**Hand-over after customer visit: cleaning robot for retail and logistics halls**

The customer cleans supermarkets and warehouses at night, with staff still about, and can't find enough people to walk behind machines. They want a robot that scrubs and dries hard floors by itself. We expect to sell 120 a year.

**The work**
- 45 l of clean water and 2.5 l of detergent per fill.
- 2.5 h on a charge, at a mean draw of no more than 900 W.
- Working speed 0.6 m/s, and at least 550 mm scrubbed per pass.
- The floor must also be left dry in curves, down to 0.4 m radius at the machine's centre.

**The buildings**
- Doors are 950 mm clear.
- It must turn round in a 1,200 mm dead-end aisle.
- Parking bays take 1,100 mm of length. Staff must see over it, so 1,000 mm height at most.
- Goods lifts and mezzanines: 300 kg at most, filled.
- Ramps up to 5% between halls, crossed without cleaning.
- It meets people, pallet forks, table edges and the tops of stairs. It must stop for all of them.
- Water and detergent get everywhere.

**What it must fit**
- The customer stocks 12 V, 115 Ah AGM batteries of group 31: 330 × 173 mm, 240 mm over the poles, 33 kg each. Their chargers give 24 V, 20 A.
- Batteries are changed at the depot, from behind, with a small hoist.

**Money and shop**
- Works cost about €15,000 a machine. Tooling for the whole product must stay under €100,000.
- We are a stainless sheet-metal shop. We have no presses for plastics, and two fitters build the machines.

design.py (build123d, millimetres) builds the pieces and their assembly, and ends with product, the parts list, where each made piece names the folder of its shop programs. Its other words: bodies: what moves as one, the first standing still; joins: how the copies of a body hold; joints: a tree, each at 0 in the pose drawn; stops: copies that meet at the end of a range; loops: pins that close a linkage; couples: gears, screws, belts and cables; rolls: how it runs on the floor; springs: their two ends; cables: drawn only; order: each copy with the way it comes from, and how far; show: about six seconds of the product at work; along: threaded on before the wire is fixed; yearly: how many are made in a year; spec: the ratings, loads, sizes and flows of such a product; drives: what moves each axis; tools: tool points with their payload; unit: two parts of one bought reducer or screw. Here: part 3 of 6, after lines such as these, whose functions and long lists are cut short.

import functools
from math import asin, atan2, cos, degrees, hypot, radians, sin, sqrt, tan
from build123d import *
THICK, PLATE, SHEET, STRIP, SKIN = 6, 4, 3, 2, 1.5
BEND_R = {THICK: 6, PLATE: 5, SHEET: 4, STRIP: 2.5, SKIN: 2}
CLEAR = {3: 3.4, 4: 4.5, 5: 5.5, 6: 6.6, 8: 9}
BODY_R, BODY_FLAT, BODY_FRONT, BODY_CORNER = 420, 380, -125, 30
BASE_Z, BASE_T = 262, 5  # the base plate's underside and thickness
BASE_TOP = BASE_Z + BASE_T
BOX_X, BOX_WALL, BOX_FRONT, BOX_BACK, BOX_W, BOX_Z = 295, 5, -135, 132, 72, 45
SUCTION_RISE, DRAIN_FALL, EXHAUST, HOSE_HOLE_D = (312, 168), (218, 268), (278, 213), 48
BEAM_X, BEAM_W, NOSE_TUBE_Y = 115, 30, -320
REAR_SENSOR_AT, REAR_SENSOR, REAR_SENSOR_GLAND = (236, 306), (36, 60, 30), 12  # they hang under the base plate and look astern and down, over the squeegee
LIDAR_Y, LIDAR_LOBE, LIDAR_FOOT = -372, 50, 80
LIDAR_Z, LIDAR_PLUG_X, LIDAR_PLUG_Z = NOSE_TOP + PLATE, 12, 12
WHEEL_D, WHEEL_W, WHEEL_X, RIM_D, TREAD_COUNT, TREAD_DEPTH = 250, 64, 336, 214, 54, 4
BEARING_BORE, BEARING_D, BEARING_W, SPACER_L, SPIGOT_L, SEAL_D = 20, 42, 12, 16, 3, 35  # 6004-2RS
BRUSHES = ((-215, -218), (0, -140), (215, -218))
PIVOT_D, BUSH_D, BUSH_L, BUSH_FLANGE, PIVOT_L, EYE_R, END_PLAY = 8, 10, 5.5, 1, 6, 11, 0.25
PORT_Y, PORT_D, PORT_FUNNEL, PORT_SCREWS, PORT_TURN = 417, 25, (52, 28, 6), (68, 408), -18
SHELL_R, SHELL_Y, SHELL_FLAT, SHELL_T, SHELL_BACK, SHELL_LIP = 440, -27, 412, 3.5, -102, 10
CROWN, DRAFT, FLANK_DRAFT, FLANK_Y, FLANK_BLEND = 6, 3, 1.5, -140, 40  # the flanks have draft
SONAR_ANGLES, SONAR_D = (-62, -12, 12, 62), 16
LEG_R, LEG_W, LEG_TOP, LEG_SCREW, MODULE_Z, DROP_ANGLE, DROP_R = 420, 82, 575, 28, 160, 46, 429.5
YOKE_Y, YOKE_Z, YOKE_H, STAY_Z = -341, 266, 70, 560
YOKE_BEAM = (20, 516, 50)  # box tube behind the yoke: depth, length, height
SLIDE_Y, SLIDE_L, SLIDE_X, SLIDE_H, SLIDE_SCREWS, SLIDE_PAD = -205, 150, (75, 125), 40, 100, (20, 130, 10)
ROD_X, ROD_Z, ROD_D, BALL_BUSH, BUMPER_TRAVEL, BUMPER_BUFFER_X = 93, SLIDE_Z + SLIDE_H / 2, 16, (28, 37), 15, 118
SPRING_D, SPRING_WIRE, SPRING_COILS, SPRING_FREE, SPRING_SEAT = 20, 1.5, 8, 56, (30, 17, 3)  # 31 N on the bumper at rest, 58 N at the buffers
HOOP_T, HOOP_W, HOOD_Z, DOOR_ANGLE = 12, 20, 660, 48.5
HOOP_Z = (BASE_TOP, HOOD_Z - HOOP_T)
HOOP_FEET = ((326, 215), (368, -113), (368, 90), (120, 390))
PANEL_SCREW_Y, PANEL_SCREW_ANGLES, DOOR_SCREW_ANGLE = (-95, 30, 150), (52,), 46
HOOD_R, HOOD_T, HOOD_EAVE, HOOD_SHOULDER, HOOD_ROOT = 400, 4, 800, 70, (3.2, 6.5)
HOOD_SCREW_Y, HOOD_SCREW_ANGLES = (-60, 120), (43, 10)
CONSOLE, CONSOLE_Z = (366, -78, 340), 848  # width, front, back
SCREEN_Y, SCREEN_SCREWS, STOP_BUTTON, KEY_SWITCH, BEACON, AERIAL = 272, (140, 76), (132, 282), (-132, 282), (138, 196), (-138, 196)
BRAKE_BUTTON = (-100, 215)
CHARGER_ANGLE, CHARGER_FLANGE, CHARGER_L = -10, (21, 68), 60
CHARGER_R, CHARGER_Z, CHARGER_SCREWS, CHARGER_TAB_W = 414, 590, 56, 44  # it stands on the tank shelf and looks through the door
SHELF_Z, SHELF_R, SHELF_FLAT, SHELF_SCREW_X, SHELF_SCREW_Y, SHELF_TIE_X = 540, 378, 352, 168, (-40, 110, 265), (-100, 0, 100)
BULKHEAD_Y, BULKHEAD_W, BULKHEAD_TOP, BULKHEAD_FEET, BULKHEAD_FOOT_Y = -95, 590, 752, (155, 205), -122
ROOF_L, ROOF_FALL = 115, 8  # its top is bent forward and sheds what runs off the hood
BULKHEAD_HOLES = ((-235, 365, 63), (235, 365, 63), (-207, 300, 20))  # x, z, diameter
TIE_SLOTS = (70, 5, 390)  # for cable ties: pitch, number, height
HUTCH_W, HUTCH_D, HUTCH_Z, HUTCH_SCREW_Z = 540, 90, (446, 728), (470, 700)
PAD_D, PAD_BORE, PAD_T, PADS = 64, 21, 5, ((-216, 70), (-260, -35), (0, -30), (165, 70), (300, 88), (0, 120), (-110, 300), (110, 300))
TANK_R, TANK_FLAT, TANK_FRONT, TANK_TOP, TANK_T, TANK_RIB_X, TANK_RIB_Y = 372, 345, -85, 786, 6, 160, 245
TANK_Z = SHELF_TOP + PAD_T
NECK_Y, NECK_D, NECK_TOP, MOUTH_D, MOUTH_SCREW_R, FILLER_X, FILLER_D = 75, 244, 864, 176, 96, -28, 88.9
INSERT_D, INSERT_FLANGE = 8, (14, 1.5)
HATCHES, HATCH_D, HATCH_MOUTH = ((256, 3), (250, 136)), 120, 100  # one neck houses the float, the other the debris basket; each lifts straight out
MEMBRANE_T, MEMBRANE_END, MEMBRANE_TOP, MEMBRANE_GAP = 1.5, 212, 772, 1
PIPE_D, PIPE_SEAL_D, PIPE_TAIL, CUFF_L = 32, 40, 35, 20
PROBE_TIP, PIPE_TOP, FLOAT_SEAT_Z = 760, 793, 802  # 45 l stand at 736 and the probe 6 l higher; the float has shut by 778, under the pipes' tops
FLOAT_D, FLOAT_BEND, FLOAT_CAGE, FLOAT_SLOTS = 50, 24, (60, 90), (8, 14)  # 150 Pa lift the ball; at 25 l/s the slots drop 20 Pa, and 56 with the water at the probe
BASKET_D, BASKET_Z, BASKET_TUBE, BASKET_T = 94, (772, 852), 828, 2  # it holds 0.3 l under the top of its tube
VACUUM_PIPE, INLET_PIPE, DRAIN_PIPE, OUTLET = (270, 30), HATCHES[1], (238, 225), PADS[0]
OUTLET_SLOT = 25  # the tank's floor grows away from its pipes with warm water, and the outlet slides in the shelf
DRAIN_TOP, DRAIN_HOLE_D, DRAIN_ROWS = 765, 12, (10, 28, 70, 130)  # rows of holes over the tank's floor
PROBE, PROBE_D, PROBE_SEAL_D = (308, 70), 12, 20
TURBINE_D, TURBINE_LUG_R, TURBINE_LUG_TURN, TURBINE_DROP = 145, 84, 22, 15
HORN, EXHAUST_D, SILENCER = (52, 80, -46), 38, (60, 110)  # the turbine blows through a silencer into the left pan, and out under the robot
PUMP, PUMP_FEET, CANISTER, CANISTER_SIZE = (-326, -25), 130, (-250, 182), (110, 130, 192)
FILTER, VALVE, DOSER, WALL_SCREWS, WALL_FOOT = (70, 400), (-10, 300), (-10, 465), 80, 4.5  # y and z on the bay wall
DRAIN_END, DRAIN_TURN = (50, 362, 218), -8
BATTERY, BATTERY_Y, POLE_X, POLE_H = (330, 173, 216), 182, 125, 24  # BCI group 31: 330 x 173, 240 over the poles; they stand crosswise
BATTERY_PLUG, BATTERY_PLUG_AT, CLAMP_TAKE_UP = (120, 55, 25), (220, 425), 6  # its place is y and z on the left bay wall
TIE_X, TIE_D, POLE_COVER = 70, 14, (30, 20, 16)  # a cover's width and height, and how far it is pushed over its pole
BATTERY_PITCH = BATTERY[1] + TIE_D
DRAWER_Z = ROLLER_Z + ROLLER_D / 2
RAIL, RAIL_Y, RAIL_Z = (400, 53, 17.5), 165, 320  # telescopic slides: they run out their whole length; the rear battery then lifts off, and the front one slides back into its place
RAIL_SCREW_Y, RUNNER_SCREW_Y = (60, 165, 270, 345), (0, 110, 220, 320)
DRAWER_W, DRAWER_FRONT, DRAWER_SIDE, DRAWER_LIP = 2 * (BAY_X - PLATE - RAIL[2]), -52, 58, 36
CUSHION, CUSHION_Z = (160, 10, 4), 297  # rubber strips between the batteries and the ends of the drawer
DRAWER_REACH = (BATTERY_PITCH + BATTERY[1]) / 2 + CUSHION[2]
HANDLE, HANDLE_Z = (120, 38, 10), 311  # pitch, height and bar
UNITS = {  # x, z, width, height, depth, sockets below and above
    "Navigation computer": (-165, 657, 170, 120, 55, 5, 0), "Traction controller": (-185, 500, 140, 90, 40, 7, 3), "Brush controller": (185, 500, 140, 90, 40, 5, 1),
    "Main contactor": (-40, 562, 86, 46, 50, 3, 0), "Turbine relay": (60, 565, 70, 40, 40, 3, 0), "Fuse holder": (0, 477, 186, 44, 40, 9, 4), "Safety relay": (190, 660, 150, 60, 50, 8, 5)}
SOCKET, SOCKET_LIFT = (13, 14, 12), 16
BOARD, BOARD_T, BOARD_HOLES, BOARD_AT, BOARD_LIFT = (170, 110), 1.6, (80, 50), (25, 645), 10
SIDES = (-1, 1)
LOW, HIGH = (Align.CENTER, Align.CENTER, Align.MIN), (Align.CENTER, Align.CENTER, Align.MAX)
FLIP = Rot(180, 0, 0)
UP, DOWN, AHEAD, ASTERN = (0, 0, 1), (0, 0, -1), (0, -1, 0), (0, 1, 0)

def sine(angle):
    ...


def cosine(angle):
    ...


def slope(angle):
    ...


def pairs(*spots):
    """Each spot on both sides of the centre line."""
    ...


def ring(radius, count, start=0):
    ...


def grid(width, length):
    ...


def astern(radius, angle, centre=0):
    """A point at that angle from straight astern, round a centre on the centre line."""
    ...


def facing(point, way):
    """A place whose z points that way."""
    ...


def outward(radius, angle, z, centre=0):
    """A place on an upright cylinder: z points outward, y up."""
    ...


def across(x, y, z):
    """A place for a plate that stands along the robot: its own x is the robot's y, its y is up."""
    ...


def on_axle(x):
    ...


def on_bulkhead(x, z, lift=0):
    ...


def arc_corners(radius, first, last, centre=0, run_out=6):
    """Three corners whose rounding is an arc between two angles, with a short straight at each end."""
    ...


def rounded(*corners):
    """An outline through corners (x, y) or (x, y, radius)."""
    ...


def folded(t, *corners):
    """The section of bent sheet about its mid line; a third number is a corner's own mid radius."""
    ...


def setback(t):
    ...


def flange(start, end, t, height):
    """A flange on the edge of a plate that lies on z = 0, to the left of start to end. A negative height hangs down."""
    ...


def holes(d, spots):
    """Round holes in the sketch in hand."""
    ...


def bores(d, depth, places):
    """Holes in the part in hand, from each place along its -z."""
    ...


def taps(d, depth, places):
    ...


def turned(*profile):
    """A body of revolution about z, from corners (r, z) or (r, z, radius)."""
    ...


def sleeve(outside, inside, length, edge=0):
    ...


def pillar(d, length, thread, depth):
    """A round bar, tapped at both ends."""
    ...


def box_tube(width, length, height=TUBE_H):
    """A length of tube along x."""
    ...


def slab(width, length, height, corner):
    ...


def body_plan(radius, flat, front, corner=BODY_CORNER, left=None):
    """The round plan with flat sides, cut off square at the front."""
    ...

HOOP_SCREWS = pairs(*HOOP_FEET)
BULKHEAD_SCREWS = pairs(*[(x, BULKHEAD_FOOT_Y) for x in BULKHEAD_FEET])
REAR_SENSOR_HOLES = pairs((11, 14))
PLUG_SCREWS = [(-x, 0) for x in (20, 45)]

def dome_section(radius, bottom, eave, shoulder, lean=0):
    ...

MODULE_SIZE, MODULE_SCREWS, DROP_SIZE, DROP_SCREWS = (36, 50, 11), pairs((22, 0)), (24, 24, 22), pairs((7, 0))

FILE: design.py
def make_yoke_beam():
    """Stiffens the yoke against bending and twisting. The rods' holes are bored in one set-up after welding, and hold the rods parallel."""
    with BuildPart() as beam:
        add(box_tube(*YOKE_BEAM))
        bores(ROD_D, YOKE_BEAM[0], [facing((x, YOKE_BEAM[0] / 2, 0), ASTERN) for x, in pairs((ROD_X,))])
    return beam.part


def make_shell_stay():
    return sleeve(12, CLEAR[6], SHELL_R - SHELL_T - LEG_R, 0.5)


def make_module_plate():
    with BuildPart() as plate:
        with BuildSketch():
            RectangleRounded(54, MODULE_SIZE[1], 4)
            holes(CLEAR[4], MODULE_SCREWS)
        extrude(amount=STRIP)
    return plate.part


def make_sonar_module():
    with BuildPart() as module:
        with BuildSketch():
            RectangleRounded(*MODULE_SIZE[:2], 3)
            SlotCenterToCenter(2 * MODULE_SCREWS[1][0], 9)
            holes(CLEAR[4], MODULE_SCREWS)
        extrude(amount=MODULE_SIZE[2])
    return module.part


def make_sonar():
    """A flush ultrasonic head, bonded into the shell from inside."""
    with BuildPart() as sonar:
        add(turned((0, -6), (SONAR_D / 2 - 0.05, -6), (SONAR_D / 2 - 0.05, -0.5), (SONAR_D / 2 - 0.6, 0), (0, 0)))
        with Locations((0, 0, -30)):
            add(slab(21, 21, 30 - SHELL_T - 0.3, 3))
    return sonar.part


def make_long_sonar():
    with BuildPart() as sonar:
        add(make_sonar())
        with Locations((0, 0, -SHELL_T)):  # its collar is bonded to the flat of the boss
            Cylinder(SONAR_D / 2 + 5, 2, align=HIGH)
        with Locations((0, 0, -42)):
            add(slab(50, 30, 14, 3))
    return sonar.part


def make_drop_sensor():
    with BuildPart() as sensor:
        with Locations((0, -7.5, -DROP_SIZE[2])):
            add(slab(*DROP_SIZE, 1.5))
        bores(CLEAR[3], DROP_SIZE[2], DROP_SCREWS)
        bores(6, 4, [facing((x, y, -DROP_SIZE[2]), DOWN) for x, y in DROP_SCREWS])
        bores(8, 0.6, [facing((0, -12, -DROP_SIZE[2]), DOWN)])  # lens
    return sensor.part


def make_rear_sensor():
    """Its gland stands up through the base plate, and its window looks astern and 45 degrees down."""
    width, length, height = REAR_SENSOR
    front, back, window = -8, length - 8, 22
    with BuildPart() as sensor:
        with BuildSketch(Plane.YZ):
            add(rounded((front, 0), (front, -height, 3), (back - window, -height), (back, window - height), (back, 0)))
        extrude(amount=width / 2, both=True)
        Cylinder(REAR_SENSOR_GLAND / 2, BASE_T + 2, align=LOW)
        bores(20, 0.6, [facing((0, back - window / 2, window / 2 - height), (0, 1, -1))])
        bores(CLEAR[5], height, REAR_SENSOR_HOLES)
        bores(10, height - 12, [facing((x, y, -height), DOWN) for x, y in REAR_SENSOR_HOLES])
    return sensor.part


ROD_L = SLIDE_Y + SLIDE_L / 2 - YOKE_Y
SPRING_L = ROD_L - YOKE_BEAM[0] - SLIDE_L - SPRING_SEAT[2]
SWITCH_SCREWS = pairs((11, SLIDE_L / 2 - 12))


def make_bumper_rod():
    with BuildPart() as rod:
        add(sleeve(ROD_D - 0.01, 0, ROD_L, 0.5))
        bores(8, 16, [Pos(0, 0, ROD_L), FLIP])
    return rod.part


def make_ball_bush():
    return sleeve(BALL_BUSH[0] - 0.02, ROD_D + 0.04, BALL_BUSH[1], 0.5)


def make_rod_washer():
    """The bumper's forward stop, and the target of its switch."""
    return sleeve(SLIDE_H - 2, CLEAR[8], SHEET)


def make_slide_block():
    """Its origin lies under the rod; it is turned end for end on the other side. It is screwed down with its rod in it, and so finds its own place."""
    with BuildPart() as block:
        with Locations((sum(SLIDE_X) / 2 - ROD_X, 0)):
            Box(SLIDE_X[1] - SLIDE_X[0], SLIDE_L, SLIDE_H, align=LOW)
        bores(*BALL_BUSH, [facing((0, s * SLIDE_L / 2, SLIDE_H / 2), (0, s, 0)) for s in SIDES])
        bores(ROD_D + 4, SLIDE_L, [facing((0, SLIDE_L / 2, SLIDE_H / 2), ASTERN)])
        bores(CLEAR[6], SLIDE_H, [(BEAM_X - ROD_X, s * SLIDE_SCREWS / 2, SLIDE_H) for s in SIDES])
        taps(3, 6, [(x, s * y, SLIDE_H) for s in SIDES for x, y in SWITCH_SCREWS])
        taps(5, 8, [facing((BUMPER_BUFFER_X - ROD_X, s * SLIDE_L / 2, SLIDE_H / 2), (0, s, 0)) for s in SIDES])
    return block.part


def make_bumper_switch():
    """Sees the washer on the rod's end, 1 mm under it, until the bumper has gone in some 5 mm."""
    with BuildPart() as switch:
        with Locations((0, SLIDE_L / 2 - 9)):
            add(slab(30, 32, 7, 2))
        bores(CLEAR[3], 7, [(x, y, 7) for x, y in SWITCH_SCREWS])
    return switch.part


def make_bumper_spring():
    return sleeve(SPRING_D, SPRING_D - 2 * SPRING_WIRE, SPRING_L)


# ---------------------------------------------------------------- body: hoops, panels and hood

def panel_screws(z):
    flat = [facing((s * BODY_FLAT, y, z), (s, 0, 0)) for s in SIDES for y in PANEL_SCREW_Y]
    return flat + [outward(BODY_R, a, z) for a, in pairs(*zip(PANEL_SCREW_ANGLES))]


def door_screws(z):
    return [outward(BODY_R, s * DOOR_SCREW_ANGLE, z) for s in SIDES]


HOOD_SCREWS = pairs(*[(BODY_FLAT - 11.5, y) for y in HOOD_SCREW_Y], *[astern(BODY_R - 11.5, a) for a in HOOD_SCREW_ANGLES])
HOOP_MID = [z + HOOP_T / 2 for z in HOOP_Z]
CHARGER = outward(CHARGER_R, CHARGER_ANGLE, CHARGER_Z)
CHARGER_BOLTS = [(0, s * CHARGER_SCREWS / 2) for s in SIDES]


def make_hoop():
    with BuildPart() as hoop:
        with BuildSketch():
            add(body_plan(BODY_R - SKIN, BODY_FLAT - SKIN, BODY_FRONT))
            add(body_plan(BODY_R - SKIN - HOOP_W, BODY_FLAT - SKIN - HOOP_W, BODY_FRONT - 1), mode=Mode.SUBTRACT)
            with Locations(*[Pos(x, y) * Rot(0, 0, degrees(atan2(y, x))) * Pos(5, 0) for x, y in pairs(HOOP_FEET[0])]):
                SlotCenterToCenter(10, 22)
            holes(6, HOOP_SCREWS)
            holes(5, HOOD_SCREWS)
        extrude(amount=HOOP_T)
        bores(5, HOOP_W + SKIN + 1, panel_screws(HOOP_T / 2) + door_screws(HOOP_T / 2))
    return hoop.part


PANEL_H = HOOD_Z - BASE_TOP


def make_side_panel():
    """The same panel serves both sides, turned upside down."""
    r, flat, start = BODY_R - SKIN / 2, BODY_FLAT - SKIN / 2, 63
    end, apex, _ = arc_corners(r, DOOR_ANGLE + 1, start, 0, 5)
    with BuildPart() as panel:
        with BuildSketch():
            add(folded(SKIN, (flat, BODY_FRONT), (flat, (r - flat * sine(start)) / cosine(start), BODY_CORNER - 4), apex, end))
        extrude(amount=PANEL_H / 2, both=True)
        bores(CLEAR[5], SKIN + 2, [at * Pos(0, 0, 1) for s in SIDES for at in panel_screws(s * (PANEL_H - HOOP_T) / 2)])
        with BuildSketch(Plane.YZ.offset(BODY_FLAT)):  # the turbine's cooling air
            with Locations((40, 0)):
                with GridLocations(0, 16, 1, 7):
                    SlotOverall(150, 6)
        extrude(amount=-SKIN, mode=Mode.SUBTRACT)
    return panel.part


def make_rear_door():
    """Four thumb screws hold it, and no lead. Behind it are the battery drawer and its plug, the canister and the hose cuffs."""
    with BuildPart() as door:
        with BuildSketch(Plane.XY.offset(BASE_TOP)):
            add(folded(SKIN, *arc_corners(BODY_R - SKIN / 2, 0.7 - DOOR_ANGLE, DOOR_ANGLE - 0.7, 0, 5)))
        extrude(amount=PANEL_H)
        bores(CLEAR[5], SKIN + 3, [at * Pos(0, 0, 1) for z in HOOP_MID for at in door_screws(z)])
        with BuildSketch(CHARGER):
            RectangleRounded(CHARGER_FLANGE[0] + 6, CHARGER_FLANGE[1] + 6, 5)
        extrude(amount=10, mode=Mode.SUBTRACT)
        with BuildSketch(Plane.XZ.offset(-BODY_R - 1)):  # hand hold, and vents for the batteries
            with Locations((0, HOOD_Z - 60)):
                SlotOverall(90, 26)
            with Locations((0, SHELF_Z - 50)):
                with GridLocations(16, 0, 10, 1):
                    SlotOverall(60, 6, rotation=90)
        extrude(amount=15, mode=Mode.SUBTRACT)
    return door.part


def make_thumb_screw():
    return turned((0, -12), (2, -12), (2.5, -11.5), (2.5, 0), (5, 0), (5, 4), (10, 4, 0.6), (10, 8, 0.6), (0, 8))


def drafted_block(width, front, back, bottom, top, corner):
    """A block with rounded corners that has these sizes at its top."""
    grow = (top - bottom) * slope(DRAFT)
    with BuildPart() as block:
        with BuildSketch(Plane.XY.offset(bottom)):
            with Locations((0, (front + back) / 2)):
                RectangleRounded(width + 2 * grow, back - front + 2 * grow, corner + grow)
        extrude(amount=top - bottom, taper=DRAFT)
    return block.part


@functools.cache
def hood_body(inset, bottom, front):
    """The hood as a solid, that far inside its outer skin."""
    radius = HOOD_R - inset + (HOOD_Z + HOOD_T - bottom) * slope(DRAFT)
    flat, lean = radius - BODY_R + BODY_FLAT, (900 - bottom) * slope(DRAFT)
    with BuildPart() as console:
        add(drafted_block(CONSOLE[0] - 2 * inset, CONSOLE[1] + inset, CONSOLE[2] - inset, HOOD_EAVE - 60, CONSOLE_Z - inset, 55 - inset))
        fillet(console.edges().group_by(Axis.Z)[-1], 14 - inset)
    with BuildPart() as body:
        with Locations(Rot(0, 0, -90)):
            add(turned(*dome_section(radius, bottom, HOOD_EAVE - inset * (1 - slope(CROWN)), HOOD_SHOULDER - inset, DRAFT)))
        with BuildSketch(Plane.XZ.offset(-front)):
            Polygon((-flat, bottom), (flat, bottom), (flat - lean, 900), (lean - flat, 900), align=None)
        extrude(amount=-600, mode=Mode.INTERSECT)
        fillet(body.edges().filter_by(lambda e: abs(e.center().X) > flat - 12 and e.center().Y > front + 1 and e.center().Z > bottom + 1 and abs(abs(e.center().X) - flat + (e.center().Z - bottom) * slope(DRAFT)) < 0.05), 40 - inset)
        add(console.part)
    return body.part


SCREEN_BOLTS = [(x, SCREEN_Y + y) for x, y in grid(*SCREEN_SCREWS)]
PANEL_HOLE = 22.5  # IEC 60947-5-1
PANEL_SPOTS = (STOP_BUTTON, KEY_SWITCH, BEACON, AERIAL, BRAKE_BUTTON)


def hood_form(inset, root):
    """The hood on a wide flange, rounded where the two meet."""
    level, front = HOOD_Z + HOOD_T - inset, BODY_FRONT - 30
    with BuildPart() as form:
        with Locations((0, 135, level)):
            Box(820, 640, 20, align=HIGH)
        add(hood_body(inset, HOOD_Z - 5, front))
        fillet(form.edges().filter_by(lambda e: abs(e.center().Z - level) < 0.01 and abs(e.center().X) < BODY_FLAT and front + 1 < e.center().Y < BODY_R), root)
    return form.part


def make_hood():
    with BuildPart() as hood:
        add(hood_form(0, HOOD_ROOT[0]))
        extrude(Pos(0, 0, HOOD_Z - 1) * body_plan(BODY_R, BODY_FLAT, BODY_FRONT), 300, mode=Mode.INTERSECT)
        add(hood_form(HOOD_T, HOOD_ROOT[1]), mode=Mode.SUBTRACT)
        bores(CLEAR[5], HOOD_T, [(x, y, HOOD_Z + HOOD_T) for x, y in HOOD_SCREWS])
        for d, spots in ((NECK_D + 4, [(0, NECK_Y)]), (PANEL_HOLE, [*PANEL_SPOTS, (0, SCREEN_Y)]), (CLEAR[4], SCREEN_BOLTS)):
            bores(d, HOOD_T + 1, [(x, y, CONSOLE_Z) for x, y in spots])
        bores(HATCH_D + 4, CONSOLE_Z - TANK_TOP, [(*spot, CONSOLE_Z) for spot in HATCHES])
    return hood.part


def make_touchscreen():
    with BuildPart() as case:
        with BuildSketch(Plane.YZ):
            add(rounded((-48, 0), (48, 0), (48, 14, 3), (-48, 30, 4)))
        extrude(amount=78, both=True)
        bores(4, 9, [facing((x, y, 0), DOWN) for x, y in grid(*SCREEN_SCREWS)])
        Cylinder(8, 14, align=HIGH)
    return case.part


def make_screen_glass():
    return slab(136, 78, 1, 3)


def panel_body(collar_d, collar_h, depth):
    """Collar and threaded neck of a fitting for a 22 mm panel hole."""
    return turned((0, -depth), (9, -depth), (9, -14), (11, -14), (11, 0), (collar_d / 2, 0), (collar_d / 2, collar_h, 1.2), (0, collar_h))


def make_stop_button_body():
    return panel_body(60, 3, 45)


def make_stop_button_head():
    return turned((0, 3), (14, 3), (14, 13), (9, 13), (9, 20), (20, 20, 1.5), (20, 39, 9), (0, 39))


def make_key_switch():
    with BuildPart() as switch:
        add(panel_body(29.5, 12, 45))
        with BuildSketch(Plane.XZ):
            with Locations((0, 22)):
                RectangleRounded(20, 22, 6)
        extrude(amount=1.2, both=True)
    return switch.part


def make_beacon_base():
    with BuildPart() as base:
        add(panel_body(54, 14, 18))
        bores(44, 6, [(0, 0, 14)])
    return base.part


def make_beacon_lens():
    return turned((0, 8), (22.04, 8), (22.04, 14), (25, 14), (23, 52, 14), (0, 52))


def make_aerial():
    return panel_body(54, 16, 18)


def make_brake_button():
    with BuildPart() as button:
        add(panel_body(28, 4, 26))
        Cylinder(9, 6, align=LOW)
    return button.part


def make_panel_nut():
    with BuildPart() as nut:
        add(hexagon(27, 5))
        Hole(11)
    return nut.part


def make_charge_socket():
    with BuildPart() as socket:
        add(slab(*CHARGER_FLANGE, 4, 3))
        add(slab(CHARGER_FLANGE[0], 40, CHARGER_L, 2))
        with Locations((0, 0, CHARGER_L)):
            Box(15, 34, 30, mode=Mode.SUBTRACT)
        bores(CLEAR[4], 4, [(x, y, 4) for x, y in CHARGER_BOLTS])
    return socket.part


# ---------------------------------------------------------------- tank, water and air

SHELF_SCREWS = pairs(*[(SHELF_SCREW_X, y) for y in SHELF_SCREW_Y])
SHELF_TIE_Z = SHELF_Z - 18
TURBINE_LUGS = ring(TURBINE_LUG_R, 3, TURBINE_LUG_TURN)
PIPES = (VACUUM_PIPE, INLET_PIPE, DRAIN_PIPE)
TANK_FLOOR = TANK_Z + TANK_T

def make_tank_shelf():
    front, half, tab = BULKHEAD_Y + setback(PLATE), CHARGER_TAB_W / 2, CHARGER_R - setback(PLATE)
    with BuildPart() as shelf:
        with BuildSketch():
            add(body_plan(SHELF_R, SHELF_FLAT + 4, front))
            with Locations(Rot(0, 0, -CHARGER_ANGLE)):
                Rectangle(CHARGER_TAB_W, tab, align=(Align.CENTER, Align.MIN))
            holes(5, SHELF_SCREWS)
            holes(PIPE_D + 0.4, PIPES)
            with Locations(OUTLET):
                SlotOverall(OUTLET_SLOT, PAD_BORE, mode=Mode.SUBTRACT)
            holes(4, [(VACUUM_PIPE[0] + x, VACUUM_PIPE[1] + y) for x, y in TURBINE_LUGS])
        extrude(amount=PLATE)
        add(flange((-115, front), (115, front), PLATE, -28))
        with Locations(Rot(0, 0, -CHARGER_ANGLE)):
            add(flange((half, tab), (-half, tab), PLATE, CHARGER_Z + CHARGER_FLANGE[1] / 2 + 4 - SHELF_Z))
        bores(4, PLATE, [facing((x, BULKHEAD_Y, SHELF_TIE_Z - SHELF_Z), AHEAD) for x in SHELF_TIE_X])
        for d, spots in ((4, CHARGER_BOLTS), (20, [(0, 0)])):
            bores(d, PLATE, [Pos(0, 0, -SHELF_Z) * CHARGER * Pos(*spot) for spot in spots])
    return shelf.part


def tank_pipe(top):
    """Its ends are chamfered to enter the seals."""
    with BuildPart() as pipe:
        add(sleeve(PIPE_D, PIPE_D - 2 * SKIN, top - SHELF_Z + PIPE_TAIL))
        chamfer(pipe.edges().filter_by(GeomType.CIRCLE).filter_by(lambda e: e.radius > PIPE_D / 2 - 0.1), 1)
    return pipe.part


def make_stand_pipe():
    return tank_pipe(PIPE_TOP)


def make_drain_pipe():
    """It stands as high as the bag and, with the two stand pipes, fences it off. Its holes face away from the bag, which can't lie on them."""
    with BuildPart() as pipe:
        add(tank_pipe(DRAIN_TOP))
        bores(DRAIN_HOLE_D, 4, [outward(PIPE_D / 2, a, TANK_FLOOR + z - SHELF_Z + PIPE_TAIL) for z in DRAIN_ROWS for a in (20, 90, 160)])
    return pipe.part


def make_shelf_liner():
    """Insulates the shelf over the whole way of the battery poles."""
    with BuildPart() as liner:
        with BuildSketch():
            with Locations((0, BATTERY_Y - BATTERY_PITCH)):
                RectangleRounded(2 * POLE_X + 60, SHELF_R + 20, 8, align=(Align.CENTER, Align.MIN))
            Circle(SHELF_R - 2, mode=Mode.INTERSECT)
        extrude(amount=STRIP)
    return liner.part


def make_tank_pad():
    return sleeve(PAD_D, PAD_BORE, PAD_T)


def push_in_seal(pipe, hole):
    r, bore = hole / 2 + 0.3, pipe / 2 - 0.4  # drawn free: tank and pipe squeeze it by 15%
    return turned((bore, -3), (r + 5, -3), (r + 5, 0), (r, 0), (r, TANK_T), (r + 1, TANK_T), (r - 1, TANK_T + 3), (bore, TANK_T + 3))


def make_hose_cuff():
    r, bore = PIPE_D / 2 + 3, PIPE_D / 2 - 0.85  # drawn free: its spigot stretches it by 5.6%
    return turned((PORT_D / 2, -CUFF_L), (r - 1, -CUFF_L), (r, 1 - CUFF_L), (r, CUFF_L), (bore + 1, CUFF_L), (bore, CUFF_L - 2), (bore, 0), (PORT_D / 2, 0))


def neck(radius, bottom, top, root, edge):
    """A neck that grows out of a flat at bottom, with a fillet at its root."""
    return turned((0, bottom - 4), (radius + root + 1, bottom - 4), (radius + root + 1, bottom), (radius, bottom, root), (radius, top, edge), (0, top))


def pillow(radius, flat, front, bottom, top, corner, shoulder, heel, end=None):
    with BuildPart() as body:
        with BuildSketch(Plane.XY.offset(bottom)) as plan:
            add(body_plan(radius, flat, front, corner, end))
            fillet(plan.vertices().group_by(Axis.Y)[0], corner)
        extrude(amount=top - bottom)
        fillet(body.edges().group_by(Axis.Z)[-1], shoulder)
        fillet(body.edges().group_by(Axis.Z)[0], heel)
    return body.part


@functools.cache
def tank_body(inset):
    with BuildPart() as body:
        add(pillow(TANK_R - inset, TANK_FLAT - inset, TANK_FRONT + inset, TANK_Z + inset, TANK_TOP - inset, 60 - inset, 20 - inset, 12 - inset))
        with Locations(*[facing((x, 0, TANK_TOP + 34), ASTERN) for x, in pairs((TANK_RIB_X,))], facing((0, TANK_RIB_Y, TANK_TOP + 35), (1, 0, 0))):  # grooves stiffen the top
            Cylinder(40 + inset, 2 * TANK_R, mode=Mode.SUBTRACT)
        for spots, d in (([(0, NECK_Y)], NECK_D), (HATCHES, HATCH_D)):
            with Locations(*spots):
                add(neck(d / 2 - inset, TANK_TOP - inset, NECK_TOP - inset, 6 + inset, 7 - inset))
    return body.part


MOUTH_SCREWS = [(x, NECK_Y + y) for x, y in ring(MOUTH_SCREW_R, 6, 30)]


def make_tank():
    with BuildPart() as tank:
        add(tank_body(0))
        add(tank_body(TANK_T), mode=Mode.SUBTRACT)
        bores(MOUTH_D, TANK_T + 1, [(0, NECK_Y, NECK_TOP)])
        bores(HATCH_MOUTH, TANK_T + 1, [(*spot, NECK_TOP) for spot in HATCHES])
        bores(INSERT_D, TANK_T + 1, [(x, y, NECK_TOP) for x, y in MOUTH_SCREWS])
        bores(PROBE_SEAL_D, TANK_T + 1, [(*PROBE, TANK_TOP)])
        for d, spots in ((PIPE_SEAL_D, PIPES), (20, [OUTLET])):
            bores(d, TANK_T + 1, [(x, y, TANK_FLOOR + 1) for x, y in spots])
    return tank.part


MEMBRANE_NECK_TOP = NECK_TOP - 20


@functools.cache
def membrane_body(inset):
    gap = TANK_T + MEMBRANE_GAP + inset
    with BuildPart() as body:
        add(pillow(TANK_R - gap, TANK_FLAT - gap, TANK_FRONT + gap, TANK_FLOOR + inset, MEMBRANE_TOP - inset, 60 - inset, 20 - inset, 16 - inset, MEMBRANE_END - inset))
        with Locations((FILLER_X, NECK_Y)):
            add(neck(FILLER_D / 2 + 0.05 + MEMBRANE_T - inset, MEMBRANE_TOP - inset, MEMBRANE_NECK_TOP + 12 - inset, 8 + inset, 6 - inset))
    return body.part


def make_membrane():
    """The bag for the clean water. Dirty water fills the room that it gives up."""
    with BuildPart() as bag:
        add(membrane_body(0))
        add(membrane_body(MEMBRANE_T), mode=Mode.SUBTRACT)
        split(bisect_by=Plane.XY.offset(MEMBRANE_NECK_TOP), keep=Keep.BOTTOM)
        bores(20, 4, [(*OUTLET, TANK_FLOOR + 3)])
    return bag.part


def make_mouth_plate():
    with BuildPart() as plate:
        with BuildSketch():
            Circle(MOUTH_SCREW_R + 8)
            holes(FILLER_D + 0.4, [(FILLER_X, 0)])
            holes(CLEAR[5], [(x, y - NECK_Y) for x, y in MOUTH_SCREWS])
            with Locations((56, 0)):  # lets the vacuum reach both sides of the membrane, and pliers the clip's keeper
                SlotOverall(90, 40, rotation=90, mode=Mode.SUBTRACT)
        extrude(amount=PLATE)
    return plate.part


FILLER_Z = TANK_FLOOR + MEMBRANE_T + 4


def make_filler_tube():
    """It stands on the tank's floor and props the top against the vacuum. Water leaves by the low holes, air by the high ones."""
    with BuildPart() as tube:
        add(sleeve(FILLER_D, FILLER_D - 2 * STRIP, NECK_TOP + 2 * PLATE - FILLER_Z))
        bores(20, 6, [outward(FILLER_D / 2, a, z) for z in (24, MEMBRANE_TOP - 10 - FILLER_Z) for a in (45, 135, 225, 315)])
    return tube.part


def make_filler_foot():
    r = FILLER_D / 2
    return turned((0, -4), (r, -4, 2), (r, 0), (r - STRIP + 0.3, 0), (r - STRIP + 0.3, 10), (r - STRIP - 1, 12), (0, 12))


def make_membrane_clip():
    """A spring band. It comes held open, and shuts when its keeper is pulled off upward."""
    bore = FILLER_D + 2 * MEMBRANE_T + 0.1
    with BuildPart() as clip:
        add(sleeve(bore + 3.2, bore, 12))
        with Locations(*[Rot(0, 0, 14 * s) * Pos(bore / 2 + 6, 0) for s in SIDES]):
            Box(11, 1.6, 12, align=LOW)
    return clip.part


def make_hatch_bung():
    r = HATCH_MOUTH / 2 + 0.5  # drawn free
    with BuildPart() as bung:
        add(turned((0, 0), (r - 4, 0), (r - 4, -TANK_T - 4), (r - 1.5, -TANK_T - 4), (r + 0.8, -TANK_T), (r, -TANK_T), (r, 0), (HATCH_D / 2, 0), (HATCH_D / 2, 6, 3), (0, 6)))
        with Locations((0, 0, 6)):
            add(slab(8, 60, 14, 3))
    return bung.part


LID_T, LID_D, LID_SKIRT, LID_SEAL = 3, 268, -14, (212, 230, 8)  # the vacuum pulls the lid down with 380 N and squeezes the foam by a third


def lid_body(inset, bottom):
    r, seat = NECK_D / 2 + 6 - inset, LID_T - inset
    return turned((0, bottom), (r + (seat - bottom) * slope(DRAFT), bottom), (r, seat, 6 - inset), (LID_SEAL[0] / 2 - 2 - 0.5 * inset, seat, 3 + inset), (92 - 0.5 * inset, seat + 18, 20 - inset), (0, seat + 24))


def make_tank_lid():
    with BuildPart() as lid:
        add(lid_body(0, LID_SKIRT + 1))
        with Locations((0, 0, LID_SKIRT)):
            Cylinder(LID_D / 2, LID_T, align=LOW)
        add(lid_body(LID_T, LID_SKIRT - 4), mode=Mode.SUBTRACT)
    return lid.part


def make_lid_seal():
    return sleeve(LID_SEAL[1], LID_SEAL[0], LID_SEAL[2])


def make_tank_outlet():
    """Its cage keeps the emptying bag off the hole. A cord, fed up through the floor, draws it into place."""
    floor, cage = TANK_FLOOR + MEMBRANE_T - SHELF_Z, 30
    with BuildPart() as outlet:
        add(turned((4, -34), (5, -34), (6, -28), (5, -28), (5, -14), (10, -14), (10, floor), (19, floor), (19, floor + cage, 6), (0, floor + cage), (0, floor + cage - 2), (17, floor + cage - 2, 4), (17, floor + 3), (4, floor + 3)))
        with PolarLocations(18, 8):
            with Locations((0, 0, floor + 3)):
                Box(6, 8, cage - 10, align=LOW, mode=Mode.SUBTRACT)
    return outlet.part


def make_outlet_nut():
    with BuildPart() as nut:
        add(hexagon(27, 8))
        Hole(10)
    return nut.part


def make_level_probe():
    """Wet for 3 s, it stops the turbine; a wave doesn't."""
    tip = PROBE_TIP - TANK_TOP - 3
    return turned((0, tip), (PROBE_D / 2, tip, 3), (PROBE_D / 2, 0), (11, 0), (11, 9, 2), (0, 9))


FLOAT_SEAT_D, FLOAT_REST_D = PIPE_D - 4, 16
FLOAT_Z = 2 - FLOAT_CAGE[1] + sqrt(FLOAT_D ** 2 - FLOAT_REST_D ** 2) / 2
FLOAT_RISE = -2 - sqrt(FLOAT_D ** 2 - FLOAT_SEAT_D ** 2) / 2 - FLOAT_Z


def make_float_cage():
    """A return bend, with the cage hanging under its mouth: the ball rises to its seat."""
    r, depth, riser, seat, outside = FLOAT_CAGE[0] / 2, FLOAT_CAGE[1], FLOAT_SEAT_Z - PIPE_TOP, PIPE_D / 2 - 0.04, PIPE_D / 2 + 1.5
    with BuildPart() as cage:
        with BuildSketch():
            Circle(outside)
            Circle(FLOAT_SEAT_D / 2, mode=Mode.SUBTRACT)
        revolve(axis=Axis((FLOAT_BEND, 0, 0), (0, 1, 0)), revolution_arc=180)
        add(turned((FLOAT_SEAT_D / 2, 0), (FLOAT_SEAT_D / 2, -riser), (seat, -riser), (seat, -riser - 12), (outside, -riser - 12), (outside, 0)))  # pushes tight onto the pipe
        with Locations((2 * FLOAT_BEND, 0)):
            add(turned((FLOAT_REST_D / 2, -depth), (r, -depth, 4), (r, 0, 1), (FLOAT_SEAT_D / 2, 0), (FLOAT_SEAT_D / 2, -2), (r - 2, -2), (r - 2, 2 - depth, 2), (FLOAT_REST_D / 2, 2 - depth)))
            with PolarLocations(r, FLOAT_SLOTS[0], 180 / FLOAT_SLOTS[0]):
                with Locations((0, 0, -depth / 2)):
                    Box(8, FLOAT_SLOTS[1], depth - 12, mode=Mode.SUBTRACT)
    return cage.part


def make_float_ball():
    with BuildPart() as ball:
        Sphere(FLOAT_D / 2)
        Sphere(FLOAT_D / 2 - 5, mode=Mode.SUBTRACT)
    return ball.part


def make_debris_basket():
    """It hangs on the inlet pipe, under its own hatch. The jet leaves its tube, strikes the bung and drops its dirt in the ring; the basket lifts out by its bar with the catch in it."""
    r, t, socket, bore = BASKET_D / 2, BASKET_T, PIPE_D / 2 + 0.3, PIPE_D / 2 - SKIN
    low, high, tube = (z - PIPE_TOP for z in (*BASKET_Z, BASKET_TUBE))
    with BuildPart() as basket:
        add(turned((socket + 1, low), (r, low, 4), (r, high), (r - t, high), (r - t, low + t, 2), (socket + t, low + t), (socket + t, t), (bore + t, 2 * t), (bore + t, tube), (bore, tube), (bore, 0), (socket, 0), (socket, low + 1)))
        with PolarLocations(r, 16, 11.25):
            with Locations((0, 0, (low + high) / 2)):
                Box(8, 8, high - low - 24, mode=Mode.SUBTRACT)
        bores(4, t, [(x, y, low + t) for x, y in ring(26, 12) + ring(37, 18)])
        with Locations((0, 0, high)):
            Box(BASKET_D - t, 8, 6, align=HIGH)
    return basket.part


def make_turbine():
    r, top = TURBINE_D / 2, -TURBINE_DROP
    with BuildPart() as turbine:
        add(turned((24, top - 32), (24, top - TANK_T), (PIPE_SEAL_D / 2, top - TANK_T), (PIPE_SEAL_D / 2, top), (r, top, 6), (r, top - 62, 6), (46, top - 62), (46, top - 150, 8), (16, top - 150), (16, top - 165), (0, top - 165), (0, top - 32)))
        with PolarLocations(TURBINE_LUG_R - 6, 3, TURBINE_LUG_TURN):
            with Locations((0, 0, top - 4)):
                add(slab(28, 18, 4, 4))
        with Locations(facing((HORN[0], 0, HORN[2]), ASTERN)):  # exhaust horn
            Cylinder(EXHAUST_D / 2, HORN[1], align=LOW)
        bores(EXHAUST_D - 3, 25, [facing(HORN, ASTERN)])
        bores(CLEAR[4], 4, [(x, y, top) for x, y in TURBINE_LUGS])
    return turbine.part


def make_silencer():
    """Its barbed neck is pushed through a grommet in the base plate."""
    (d, length), neck, tail, barb = SILENCER, HOSE_HOLE_D / 2 - 2.4, EXHAUST_D / 2, -BASE_T - 2.2
    return turned((tail - 2, -14), (neck - 1, -14), (neck + 1.2, barb), (neck, barb), (neck, 2), (d / 2, 2, 4), (d / 2, length, 4), (tail, length), (tail, length + 20), (tail - 2, length + 20))


def make_turbine_mount():
    with BuildPart() as mount:
        add(turned((0, 0), (7.5, 0), (7.5, TURBINE_DROP), (2, TURBINE_DROP), (2, TURBINE_DROP + 6), (0, TURBINE_DROP + 6)))
        bores(4, 6, [Rot(180, 0, 0)])
    return mount.part


def barbs(d, places):
    with Locations(*places):
        Cylinder(d / 2, 16, align=LOW)
        Cylinder(d / 2 - 1, 16, align=LOW, mode=Mode.SUBTRACT)


def wall_foot(width):
    with BuildPart() as foot:
        add(slab(WALL_SCREWS + 14, width, WALL_FOOT, 4))
        bores(CLEAR[4], WALL_FOOT, pairs((WALL_SCREWS / 2, 0, WALL_FOOT)))
    return foot.part


def make_water_pump():
    with BuildPart() as pump:
        add(slab(44, PUMP_FEET + 16, 4, 6))
        with Locations(facing((0, -52, 28), ASTERN)):
            Cylinder(25, 70, align=LOW)
        with Locations((0, 35, 3)):
            add(slab(54, 36, 54, 8))
        barbs(10, [facing((x, 53, 34), ASTERN) for x in (-14, 14)])
        bores(CLEAR[5], 4, [(0, s * PUMP_FEET / 2, 4) for s in SIDES])
    return pump.part


def make_water_filter():
    with BuildPart() as body:
        add(wall_foot(24))
        add(slab(36, 26, 48, 4))
        with Locations(facing((0, 0, 28), AHEAD)):
            add(turned((0, 0), (21, 0), (20, 62, 10), (0, 62)))
        barbs(10, [facing((0, 13, 30), ASTERN), (0, 0, 48)])
        with Locations(facing((-18, 0, 30), (-1, 0, 0))):  # the cock is shut to empty the bowl
            Box(22, 6, 12, align=LOW)
    return body.part


def make_water_valve():
    with BuildPart() as valve:
        add(wall_foot(24))
        add(slab(34, 26, 26, 3))
        Cylinder(14, 62, align=LOW)
        barbs(10, [facing((s * 17, 0, 17), (s, 0, 0)) for s in SIDES])
        barbs(5, [facing((0, 13, 17), ASTERN)])  # detergent enters through a check valve
    return valve.part


def make_dosing_pump():
    with BuildPart() as pump:
        add(wall_foot(40))
        Cylinder(14, 42, align=LOW)
        with Locations((0, 0, 42)):
            add(slab(40, 42, 20, 12))
        barbs(5, [facing((x, -21, 52), AHEAD) for x in (-7, 7)])
    return pump.part


def make_canister():
    width, length, height = CANISTER_SIZE
    with BuildPart() as can:
        for inset, mode in ((0, Mode.ADD), (1.5, Mode.SUBTRACT)):
            with Locations((0, 0, inset)):
                add(slab(width - 2 * inset, length - 2 * inset, height - 2 * inset, 18 - inset), mode=mode)
        with Locations((0, 30, height)):
            Cylinder(21, 18, align=LOW)
            Hole(2.5, 19)
    return can.part


def make_drain_cuff():
    return turned((16, -72), (18, -72), (20, -14), (21, -14), (21, -11), (20, -11), (20, 0), (14, 0), (14, -30), (16, -30))


def make_drain_nozzle():
    ribs = [spot for k in range(5) for spot in ((16 - k, 80 + 16 * k), (12.5 - k, 88 + 16 * k))]
    return turned((12, -25), (14.4, -25), (14.4, 0), (17, 0), (17, 72), *ribs, (9, 160), (0, 160), (0, 72), (12, 72))


def make_drain_clamp():
    """Open to the rear: the nozzle is pulled out by hand."""
    reach = BASE_Z - DRAIN_END[2]
    with BuildPart() as clamp:
        with BuildSketch():
            Circle(19.5)
            Circle(16.8, mode=Mode.SUBTRACT)
            Rectangle(30, 20, align=(Align.CENTER, Align.MIN), mode=Mode.SUBTRACT)
        extrude(amount=8, both=True)
        with Locations(Rot(0, 90, 0)):
            add(turned((0, 18), (6.5, 18), (6.5, reach), (2.5, reach), (2.5, reach + BASE_T), (0, reach + BASE_T)))
    return clamp.part


# ---------------------------------------------------------------- batteries and electrics

def make_battery_drawer():
    """Shut, it stands on the rollers, and its slides are screwed fast with it standing there; they carry it as it runs out."""
    half, reach, lip = DRAWER_W / 2 - setback(SHEET), DRAWER_REACH - BEND_R[SHEET], CUSHION[0] / 2 + 4
    front, back = BATTERY_Y - reach, BATTERY_Y + reach
    with BuildPart() as drawer:
        with BuildSketch():
            side = [(lip + 6, front), (lip + 6, DRAWER_FRONT, 6), (half, DRAWER_FRONT), (half, back)]
            add(rounded(*side, *[(-x, *rest) for x, *rest in side[::-1]]))
            with Locations(*[(0, BATTERY_Y + s * BATTERY_PITCH / 2) for s in SIDES]):
                RectangleRounded(2 * lip, BATTERY[1] - 50, 10, mode=Mode.SUBTRACT)
            holes(CLEAR[6], pairs((TIE_X, BATTERY_Y)))
        extrude(amount=SHEET)
        for s in SIDES:
            add(flange(*[(s * half, y) for y in (DRAWER_FRONT + 4, back - 4)[::s]], SHEET, DRAWER_SIDE))
        add(flange((half - 10, back), (10 - half, back), SHEET, DRAWER_LIP))
        add(flange((-lip, front), (lip, front), SHEET, DRAWER_LIP))
        bores(5, SHEET, [facing((s * DRAWER_W / 2, y, RAIL_Z - DRAWER_Z), (s, 0, 0)) for s in SIDES for y in RUNNER_SCREW_Y])
        bores(CLEAR[5], SHEET, [facing((x, BATTERY_Y + DRAWER_REACH, HANDLE_Z - DRAWER_Z), AHEAD) for x, in pairs((HANDLE[0] / 2,))])
    return drawer.part


def make_drawer_rail():
    """A slide's outer member. It lies along x, with its back on z = 0."""
    length, height, depth = RAIL
    with BuildPart() as rail:
        with BuildSketch(Plane.YZ):
            add(rounded((-height / 2, 0, 3), (height / 2, 0, 3), (height / 2, depth - 3), (height / 2 - 2, depth - 3), (height / 2 - 2, 3), (2 - height / 2, 3), (2 - height / 2, depth - 3), (-height / 2, depth - 3)))
        extrude(amount=length / 2, both=True)
        bores(5, 3, [(y - RAIL_Y, 0, 3) for y in RAIL_SCREW_Y])
        bores(12, 3, [(y - RAIL_Y, 0, 3) for y in RUNNER_SCREW_Y])  # for the runner's screws
    return rail.part


def make_drawer_runner():
    """A slide's middle and inner members, drawn as one, with the lever of its lock"""
    length, height, depth = RAIL
    track = height / 2 - 2.05
    with BuildPart() as runner:
        with BuildSketch(Plane.YZ):
            add(rounded(*pairs((track - 7, depth - 3))[::-1], (7 - track, 4.5), (-track, 4.5), (-track, depth - 3), (6 - track, depth, 2), (track - 6, depth, 2), (track, depth - 3), (track, 4.5), (track - 7, 4.5)))
        extrude(amount=length / 2, both=True)
        with Locations((length / 2, 0, depth - 1.5)):
            Box(20, 16, 3)
        bores(CLEAR[5], 3, [(y - RAIL_Y, 0, depth) for y in RUNNER_SCREW_Y])
    return runner.part


def make_drawer_handle():
    pitch, height, bar = HANDLE
    with BuildPart() as handle:
        with BuildLine(Plane.XZ) as bow:
            FilletPolyline((-pitch / 2, 0), (-pitch / 2, height - bar / 2), (pitch / 2, height - bar / 2), (pitch / 2, 0), radius=12)
        with BuildSketch():
            with Locations((-pitch / 2, 0)):
                Circle(bar / 2)
        sweep(path=bow.line)
        bores(5, 12, [facing((x, 0, 0), DOWN) for x, in pairs((pitch / 2,))])
    return handle.part


def make_battery_cushion():
    return slab(*CUSHION, 1)


def make_battery():
    with BuildPart() as block:
        add(slab(*BATTERY, 6))
        chamfer(block.edges().group_by(Axis.Z)[0], 3)
        with Locations(*pairs((POLE_X, 0, BATTERY[2]))):
            Cylinder(9, POLE_H, align=LOW)
        with Locations((0, 0, BATTERY[2])):
            add(slab(180, 60, 5, 8))
    return block.part


def pole_cover(length):
    """A pole clamp in an insulating boot that reaches down to the battery's lid."""
    width, height, depth = POLE_COVER
    with BuildPart() as cover:
        with Locations((0, (length - width) / 2)):
            add(slab(width, length, height, 4))
        Cylinder(width / 2 - 2, POLE_H - depth, align=HIGH)
        bores(18, POLE_H, [(0, 0, depth)])
    return cover.part


def make_pole_fuse():
    return pole_cover(66)


def make_pole_clamp():
    return pole_cover(40)


def make_tie_post():
    """Shorter than the batteries, so that the bar clamps them."""
    return pillar(TIE_D, BATTERY[2] - CLAMP_TAKE_UP, 6, 18)


def make_battery_plug():
    """Both halves, mated. The rear one comes off with the batteries."""
    length, width, height = BATTERY_PLUG
    with BuildPart() as plug:
        add(slab(length, width, height - 3, 4))
        with Locations(*pairs((length / 4 + 0.5, 0))):
            add(slab(length / 2 - 1, width, height, 4))
        bores(CLEAR[4], height, [(x, y, height) for x, y in PLUG_SCREWS])
    return plug.part


def make_battery_clamp():
    with BuildPart() as bar:
        with BuildSketch():
            RectangleRounded(2 * TIE_X + 40, 60, 8)
            holes(CLEAR[6], pairs((TIE_X, 0)))
        extrude(amount=5)
    return bar.part


def unit_screws(name):
    """The four or two fixing holes of a unit on the bulkhead, about its middle."""
    width, height = UNITS[name][2:4]
    return grid(width - 12, height - 12) if height > 80 else pairs((width / 2 - 6, 0))


UNIT_SCREWS = [on_bulkhead(*UNITS[name][:2]) * Pos(*spot) for name in UNITS for spot in unit_screws(name)]
BOARD_SCREWS = [(k * BOARD_HOLES[0], s * BOARD_HOLES[1]) for k in (-1, 0, 1) for s in SIDES]
BOARD_POSTS = [on_bulkhead(*BOARD_AT) * Pos(*spot) for spot in BOARD_SCREWS]
HUTCH_SCREWS = [on_bulkhead(x, z) for x, z in pairs(*[(HUTCH_W / 2 + 14, z) for z in HUTCH_SCREW_Z])]


def make_bulkhead():
    mid, foot, eave = BULKHEAD_Y - PLATE / 2, BASE_TOP + setback(PLATE), BULKHEAD_TOP - 20
    with BuildPart() as wall:
        with BuildSketch(Plane.XZ.offset(-BULKHEAD_Y)):
            add(rounded(*pairs((BULKHEAD_W / 2, foot, 5)), *pairs((BULKHEAD_W / 2, eave))[::-1]))
            for x, z, d in BULKHEAD_HOLES:
                holes(d, [(x, z)])
            holes(5, [(x, SHELF_TIE_Z) for x in SHELF_TIE_X])
            with Locations((0, TIE_SLOTS[2])):
                with GridLocations(TIE_SLOTS[0], 30, TIE_SLOTS[1], 2):
                    SlotOverall(10, 4)
        extrude(amount=PLATE)
        with BuildSketch(Plane.YZ):
            add(folded(PLATE, (mid, eave - 1), (mid, BULKHEAD_TOP), (mid - ROOF_L * cosine(ROOF_FALL), BULKHEAD_TOP - ROOF_L * sine(ROOF_FALL))))
        extrude(amount=BULKHEAD_W / 2, both=True)
        for s in SIDES:
            with BuildSketch(Plane.YZ.offset(s * sum(BULKHEAD_FEET) / 2)):
                add(folded(PLATE, (mid, foot + 1), (mid, BASE_TOP + PLATE / 2), (BOX_FRONT + 2, BASE_TOP + PLATE / 2)))
            extrude(amount=40, both=True)
        bores(6, PLATE, [(x, y, BASE_TOP + PLATE) for x, y in BULKHEAD_SCREWS])
        bores(4, PLATE, UNIT_SCREWS + HUTCH_SCREWS)
        bores(3, PLATE, BOARD_POSTS)
    return wall.part


def make_grommet(hole, t):
    """The sheet lies under z = 0."""
    r = hole / 2
    return turned((r - 3, 2), (r + 3, 2), (r + 3, 0), (r, 0), (r, -t), (r + 1.2, -t), (r - 0.5, -t - 2), (r - 3, -t - 2))


def make_electronics_cover():
    """A hat section with a roof; its own z stands out from the bulkhead."""
    half, (low, high) = HUTCH_W / 2, HUTCH_Z
    with BuildPart() as cover:
        with BuildSketch(Plane.XZ.offset(-low)):
            add(folded(SKIN, (-half - 24, SKIN / 2), (-half, SKIN / 2), (-half, HUTCH_D - SKIN / 2), (half, HUTCH_D - SKIN / 2), (half, SKIN / 2), (half + 24, SKIN / 2)))
        extrude(amount=low - high + setback(SKIN))
        with Locations((0, 0, HUTCH_D - SKIN)):
            add(flange((half - 4, high - setback(SKIN)), (4 - half, high - setback(SKIN)), SKIN, SKIN + 1 - HUTCH_D))
        with BuildSketch(Plane.XY.offset(HUTCH_D)):  # cooling air leaves here
            with Locations((0, high - 40)):
                with GridLocations(90, 12, 5, 3):
                    SlotOverall(70, 4)
        extrude(amount=-SKIN, mode=Mode.SUBTRACT)
        bores(CLEAR[4], SKIN, pairs(*[(half + 14, z, SKIN) for z in HUTCH_SCREW_Z]))
    return cover.part


def sockets(name, edge):
    """The middles of a unit's sockets along its lower (-1) or upper (1) edge."""
    width, height, count = *UNITS[name][2:4], UNITS[name][5 + (edge > 0)]
    return [((k + 0.5 - count / 2) * (width - 26) / count, edge * (height / 2 - 1), SOCKET_LIFT) for k in range(count)]


def boxed_unit(name, fins=0):
    """A bought unit on a foot plate."""
    width, height, depth = UNITS[name][2:5]
    with BuildPart() as unit:
        add(slab(width, height, 3, 3))
        add(slab(width - 26, height - 2, depth - 8 * bool(fins), 3))
        if fins:
            with Locations((0, 0, depth - 8)):
                with GridLocations((width - 36) / (fins - 1), 0, fins, 1):
                    Box(2.5, height - 10, 8, align=LOW)
        with Locations(*sockets(name, -1), *sockets(name, 1)):
            Box(*SOCKET)
        bores(CLEAR[4], 3, [(x, y, 3) for x, y in unit_screws(name)])
    return unit.part


def make_machine_board():
    with BuildPart() as board:
        with BuildSketch():
            Rectangle(*BOARD)
            holes(3.2, BOARD_SCREWS)
        extrude(amount=BOARD_T)
    return board.part


def make_board_post():
    with BuildPart() as post:
        add(hexagon(5.5, BOARD_LIFT))
        Cylinder(1.5, 6, align=HIGH)
        bores(3, 7, [(0, 0, BOARD_LIFT)])
    return post.part


def make_lidar():
    with BuildPart() as lidar:
        add(slab(LIDAR_FOOT + 14, 30, 3, 5))
        add(slab(60, 60, 50, 8))
        with Locations(*[facing((s * LIDAR_PLUG_X, 30, LIDAR_PLUG_Z), ASTERN) for s in SIDES]):
            Cylinder(6, 8, align=LOW)
        bores(CLEAR[4], 3, pairs((LIDAR_FOOT / 2, 0, 3)))
    return lidar.part


def make_lidar_window():
    return turned((0, 50), (29, 50), (25, 86, 4), (0, 86))


# ---------------------------------------------------------------- standard parts

def hexagon(flats, height):
    with BuildPart() as bar:
        with BuildSketch():
            RegularPolygon(flats / 2, 6, major_radius=False)
        extrude(amount=height)
    return bar.part


HEADS = {"ISO4762": {3: (5.5, 3, 2.5), 4: (7, 4, 3), 5: (8.5, 5, 4), 6: (10, 6, 5), 8: (13, 8, 6)},  # diameter, height and key
         "ISO7380": {3: (5.7, 1.65, 2), 4: (7.6, 2.2, 2.5), 5: (9.5, 2.75, 3), 6: (10.5, 3.3, 4), 8: (14, 4.4, 5)},
         "ISO10642": {8: (17.9, 4.95, 5)}, "ISO4017": {6: (10, 4, 0), 8: (13, 5.3, 0)}}
NUT_SIZES = {4: (7, 3.2, 5), 5: (8, 4.7, 6.2), 6: (10, 5.2, 7), 8: (13, 6.8, 9.2)}  # across the flats, height of the hexagon, and over a nylon insert


@functools.cache
def make_screw(standard, d, length):
    head, height, socket = HEADS[standard][d]
    r, top = head / 2, 0 if standard == "ISO10642" else height
    crown = {"ISO4762": [(d / 2, 0), (r, 0), (r, height - 0.4), (r - 0.4, height)], "ISO10642": [(d / 2, -height), (r, 0)], "ISO4017": [(d / 2, height)]}
    with BuildPart() as screw:
        add(turned((0, -length), (d / 2 - 0.5, -length), (d / 2, 0.5 - length), *crown.get(standard, [(d / 2, 0), (r, 0), (r, 0.15 * height), (0.75 * r, 0.7 * height), (0.45 * r, height)]), (0, top)))
        with Locations((0, 0, top - 0.55 * height if socket else 0)):
            add(hexagon(socket or head, height), mode=Mode.SUBTRACT if socket else Mode.ADD)
    return screw.part


SHOULDERS = {6: (10, 4.5, 3, 5, 9), 8: (13, 5.5, 4, 6, 10), 10: (16, 7, 5, 8, 13)}  # ISO 7379: head, its height, key, thread, its length


@functools.cache
def make_shoulder_screw(d, length):
    head, height, socket, thread, tail = SHOULDERS[d]
    with BuildPart() as screw:
        add(turned((0, -length - tail), (thread / 2 - 0.5, -length - tail), (thread / 2, 0.5 - length - tail), (thread / 2, -length), (d / 2 - 0.02, -length), (d / 2 - 0.02, 0), (head / 2, 0),
                   (head / 2, height - 0.5), (head / 2 - 0.5, height), (0, height)))
        with Locations((0, 0, 0.45 * height)):
            add(hexagon(socket, height), mode=Mode.SUBTRACT)
    return screw.part


@functools.cache
def make_nut(standard, d):
    flats, body, height = NUT_SIZES[d]
    with BuildPart() as nut:
        add(hexagon(flats, body))
        if standard == "ISO10511":
            Cylinder(0.44 * flats, height, align=LOW)
        Hole(d / 2)
    return nut.part


def make_bush(bore, length):
    """A flanged bush, sold oversize for an H7 hole; its flange lies under z = 0."""
    r, rim = bore / 2, 0.75 * bore + 1.5
    return turned((r + 0.02, -BUSH_FLANGE), (rim, -BUSH_FLANGE), (rim, 0), (r + 1.04, 0), (r + 1.04, length - BUSH_FLANGE), (r + 0.02, length - BUSH_FLANGE))


def make_insert():
    """Its flange lies under the tank's wall, and the mouth plate is screwed down on its barrel."""
    r, (flange_d, flange_t) = INSERT_D / 2 + 0.04, INSERT_FLANGE
    return turned((2.5, -TANK_T - flange_t), (flange_d / 2, -TANK_T - flange_t), (flange_d / 2, -TANK_T), (r, -TANK_T), (r, 0), (2.5, 0))


def make_bearing_inner_ring():
    return sleeve(27, BEARING_BORE, BEARING_W)


def make_bearing_outer_ring():
    return turned((13.55, 0.3), (17.5, 0.3), (17.5, 0), (BEARING_D / 2, 0), (BEARING_D / 2, BEARING_W), (17.5, BEARING_W), (17.5, BEARING_W - 0.3), (13.55, BEARING_W - 0.3))


def make_shaft_seal():
    return turned((12.3, 0), (SEAL_D / 2 + 0.15, 0), (SEAL_D / 2 + 0.15, 7), (14, 7), (14, 2), (12.3, 2))  # drawn free


# ---------------------------------------------------------------- where things stand: the robot's right side (-x) comes first

def at_height(z, spots, way=UP):
    return [facing((x, y, z), way) for x, y in spots]


def sideways(x, y, z, way=1):
    """On both sides; z points outward, or inward."""
    return [facing((s * x, y, z), (s * way, 0, 0)) for s in SIDES]


def plates(x, y, z, t=PLATE):
    """Two plates that stand along the robot, with their inner faces at x."""
    return [across(-x - t, y, z), across(x, y, z)]


def axle(x):
    return [turn * on_axle(x) for turn in (Rot(0, 0, 180), Rot())]


def each(places, *inner):
    return [at * place for at in places for place in inner]


BRUSH_AT = [Pos(x, y) for x, y in BRUSHES]
WIPERS = [Pos(s * WHEEL_X, 0) for s in SIDES]
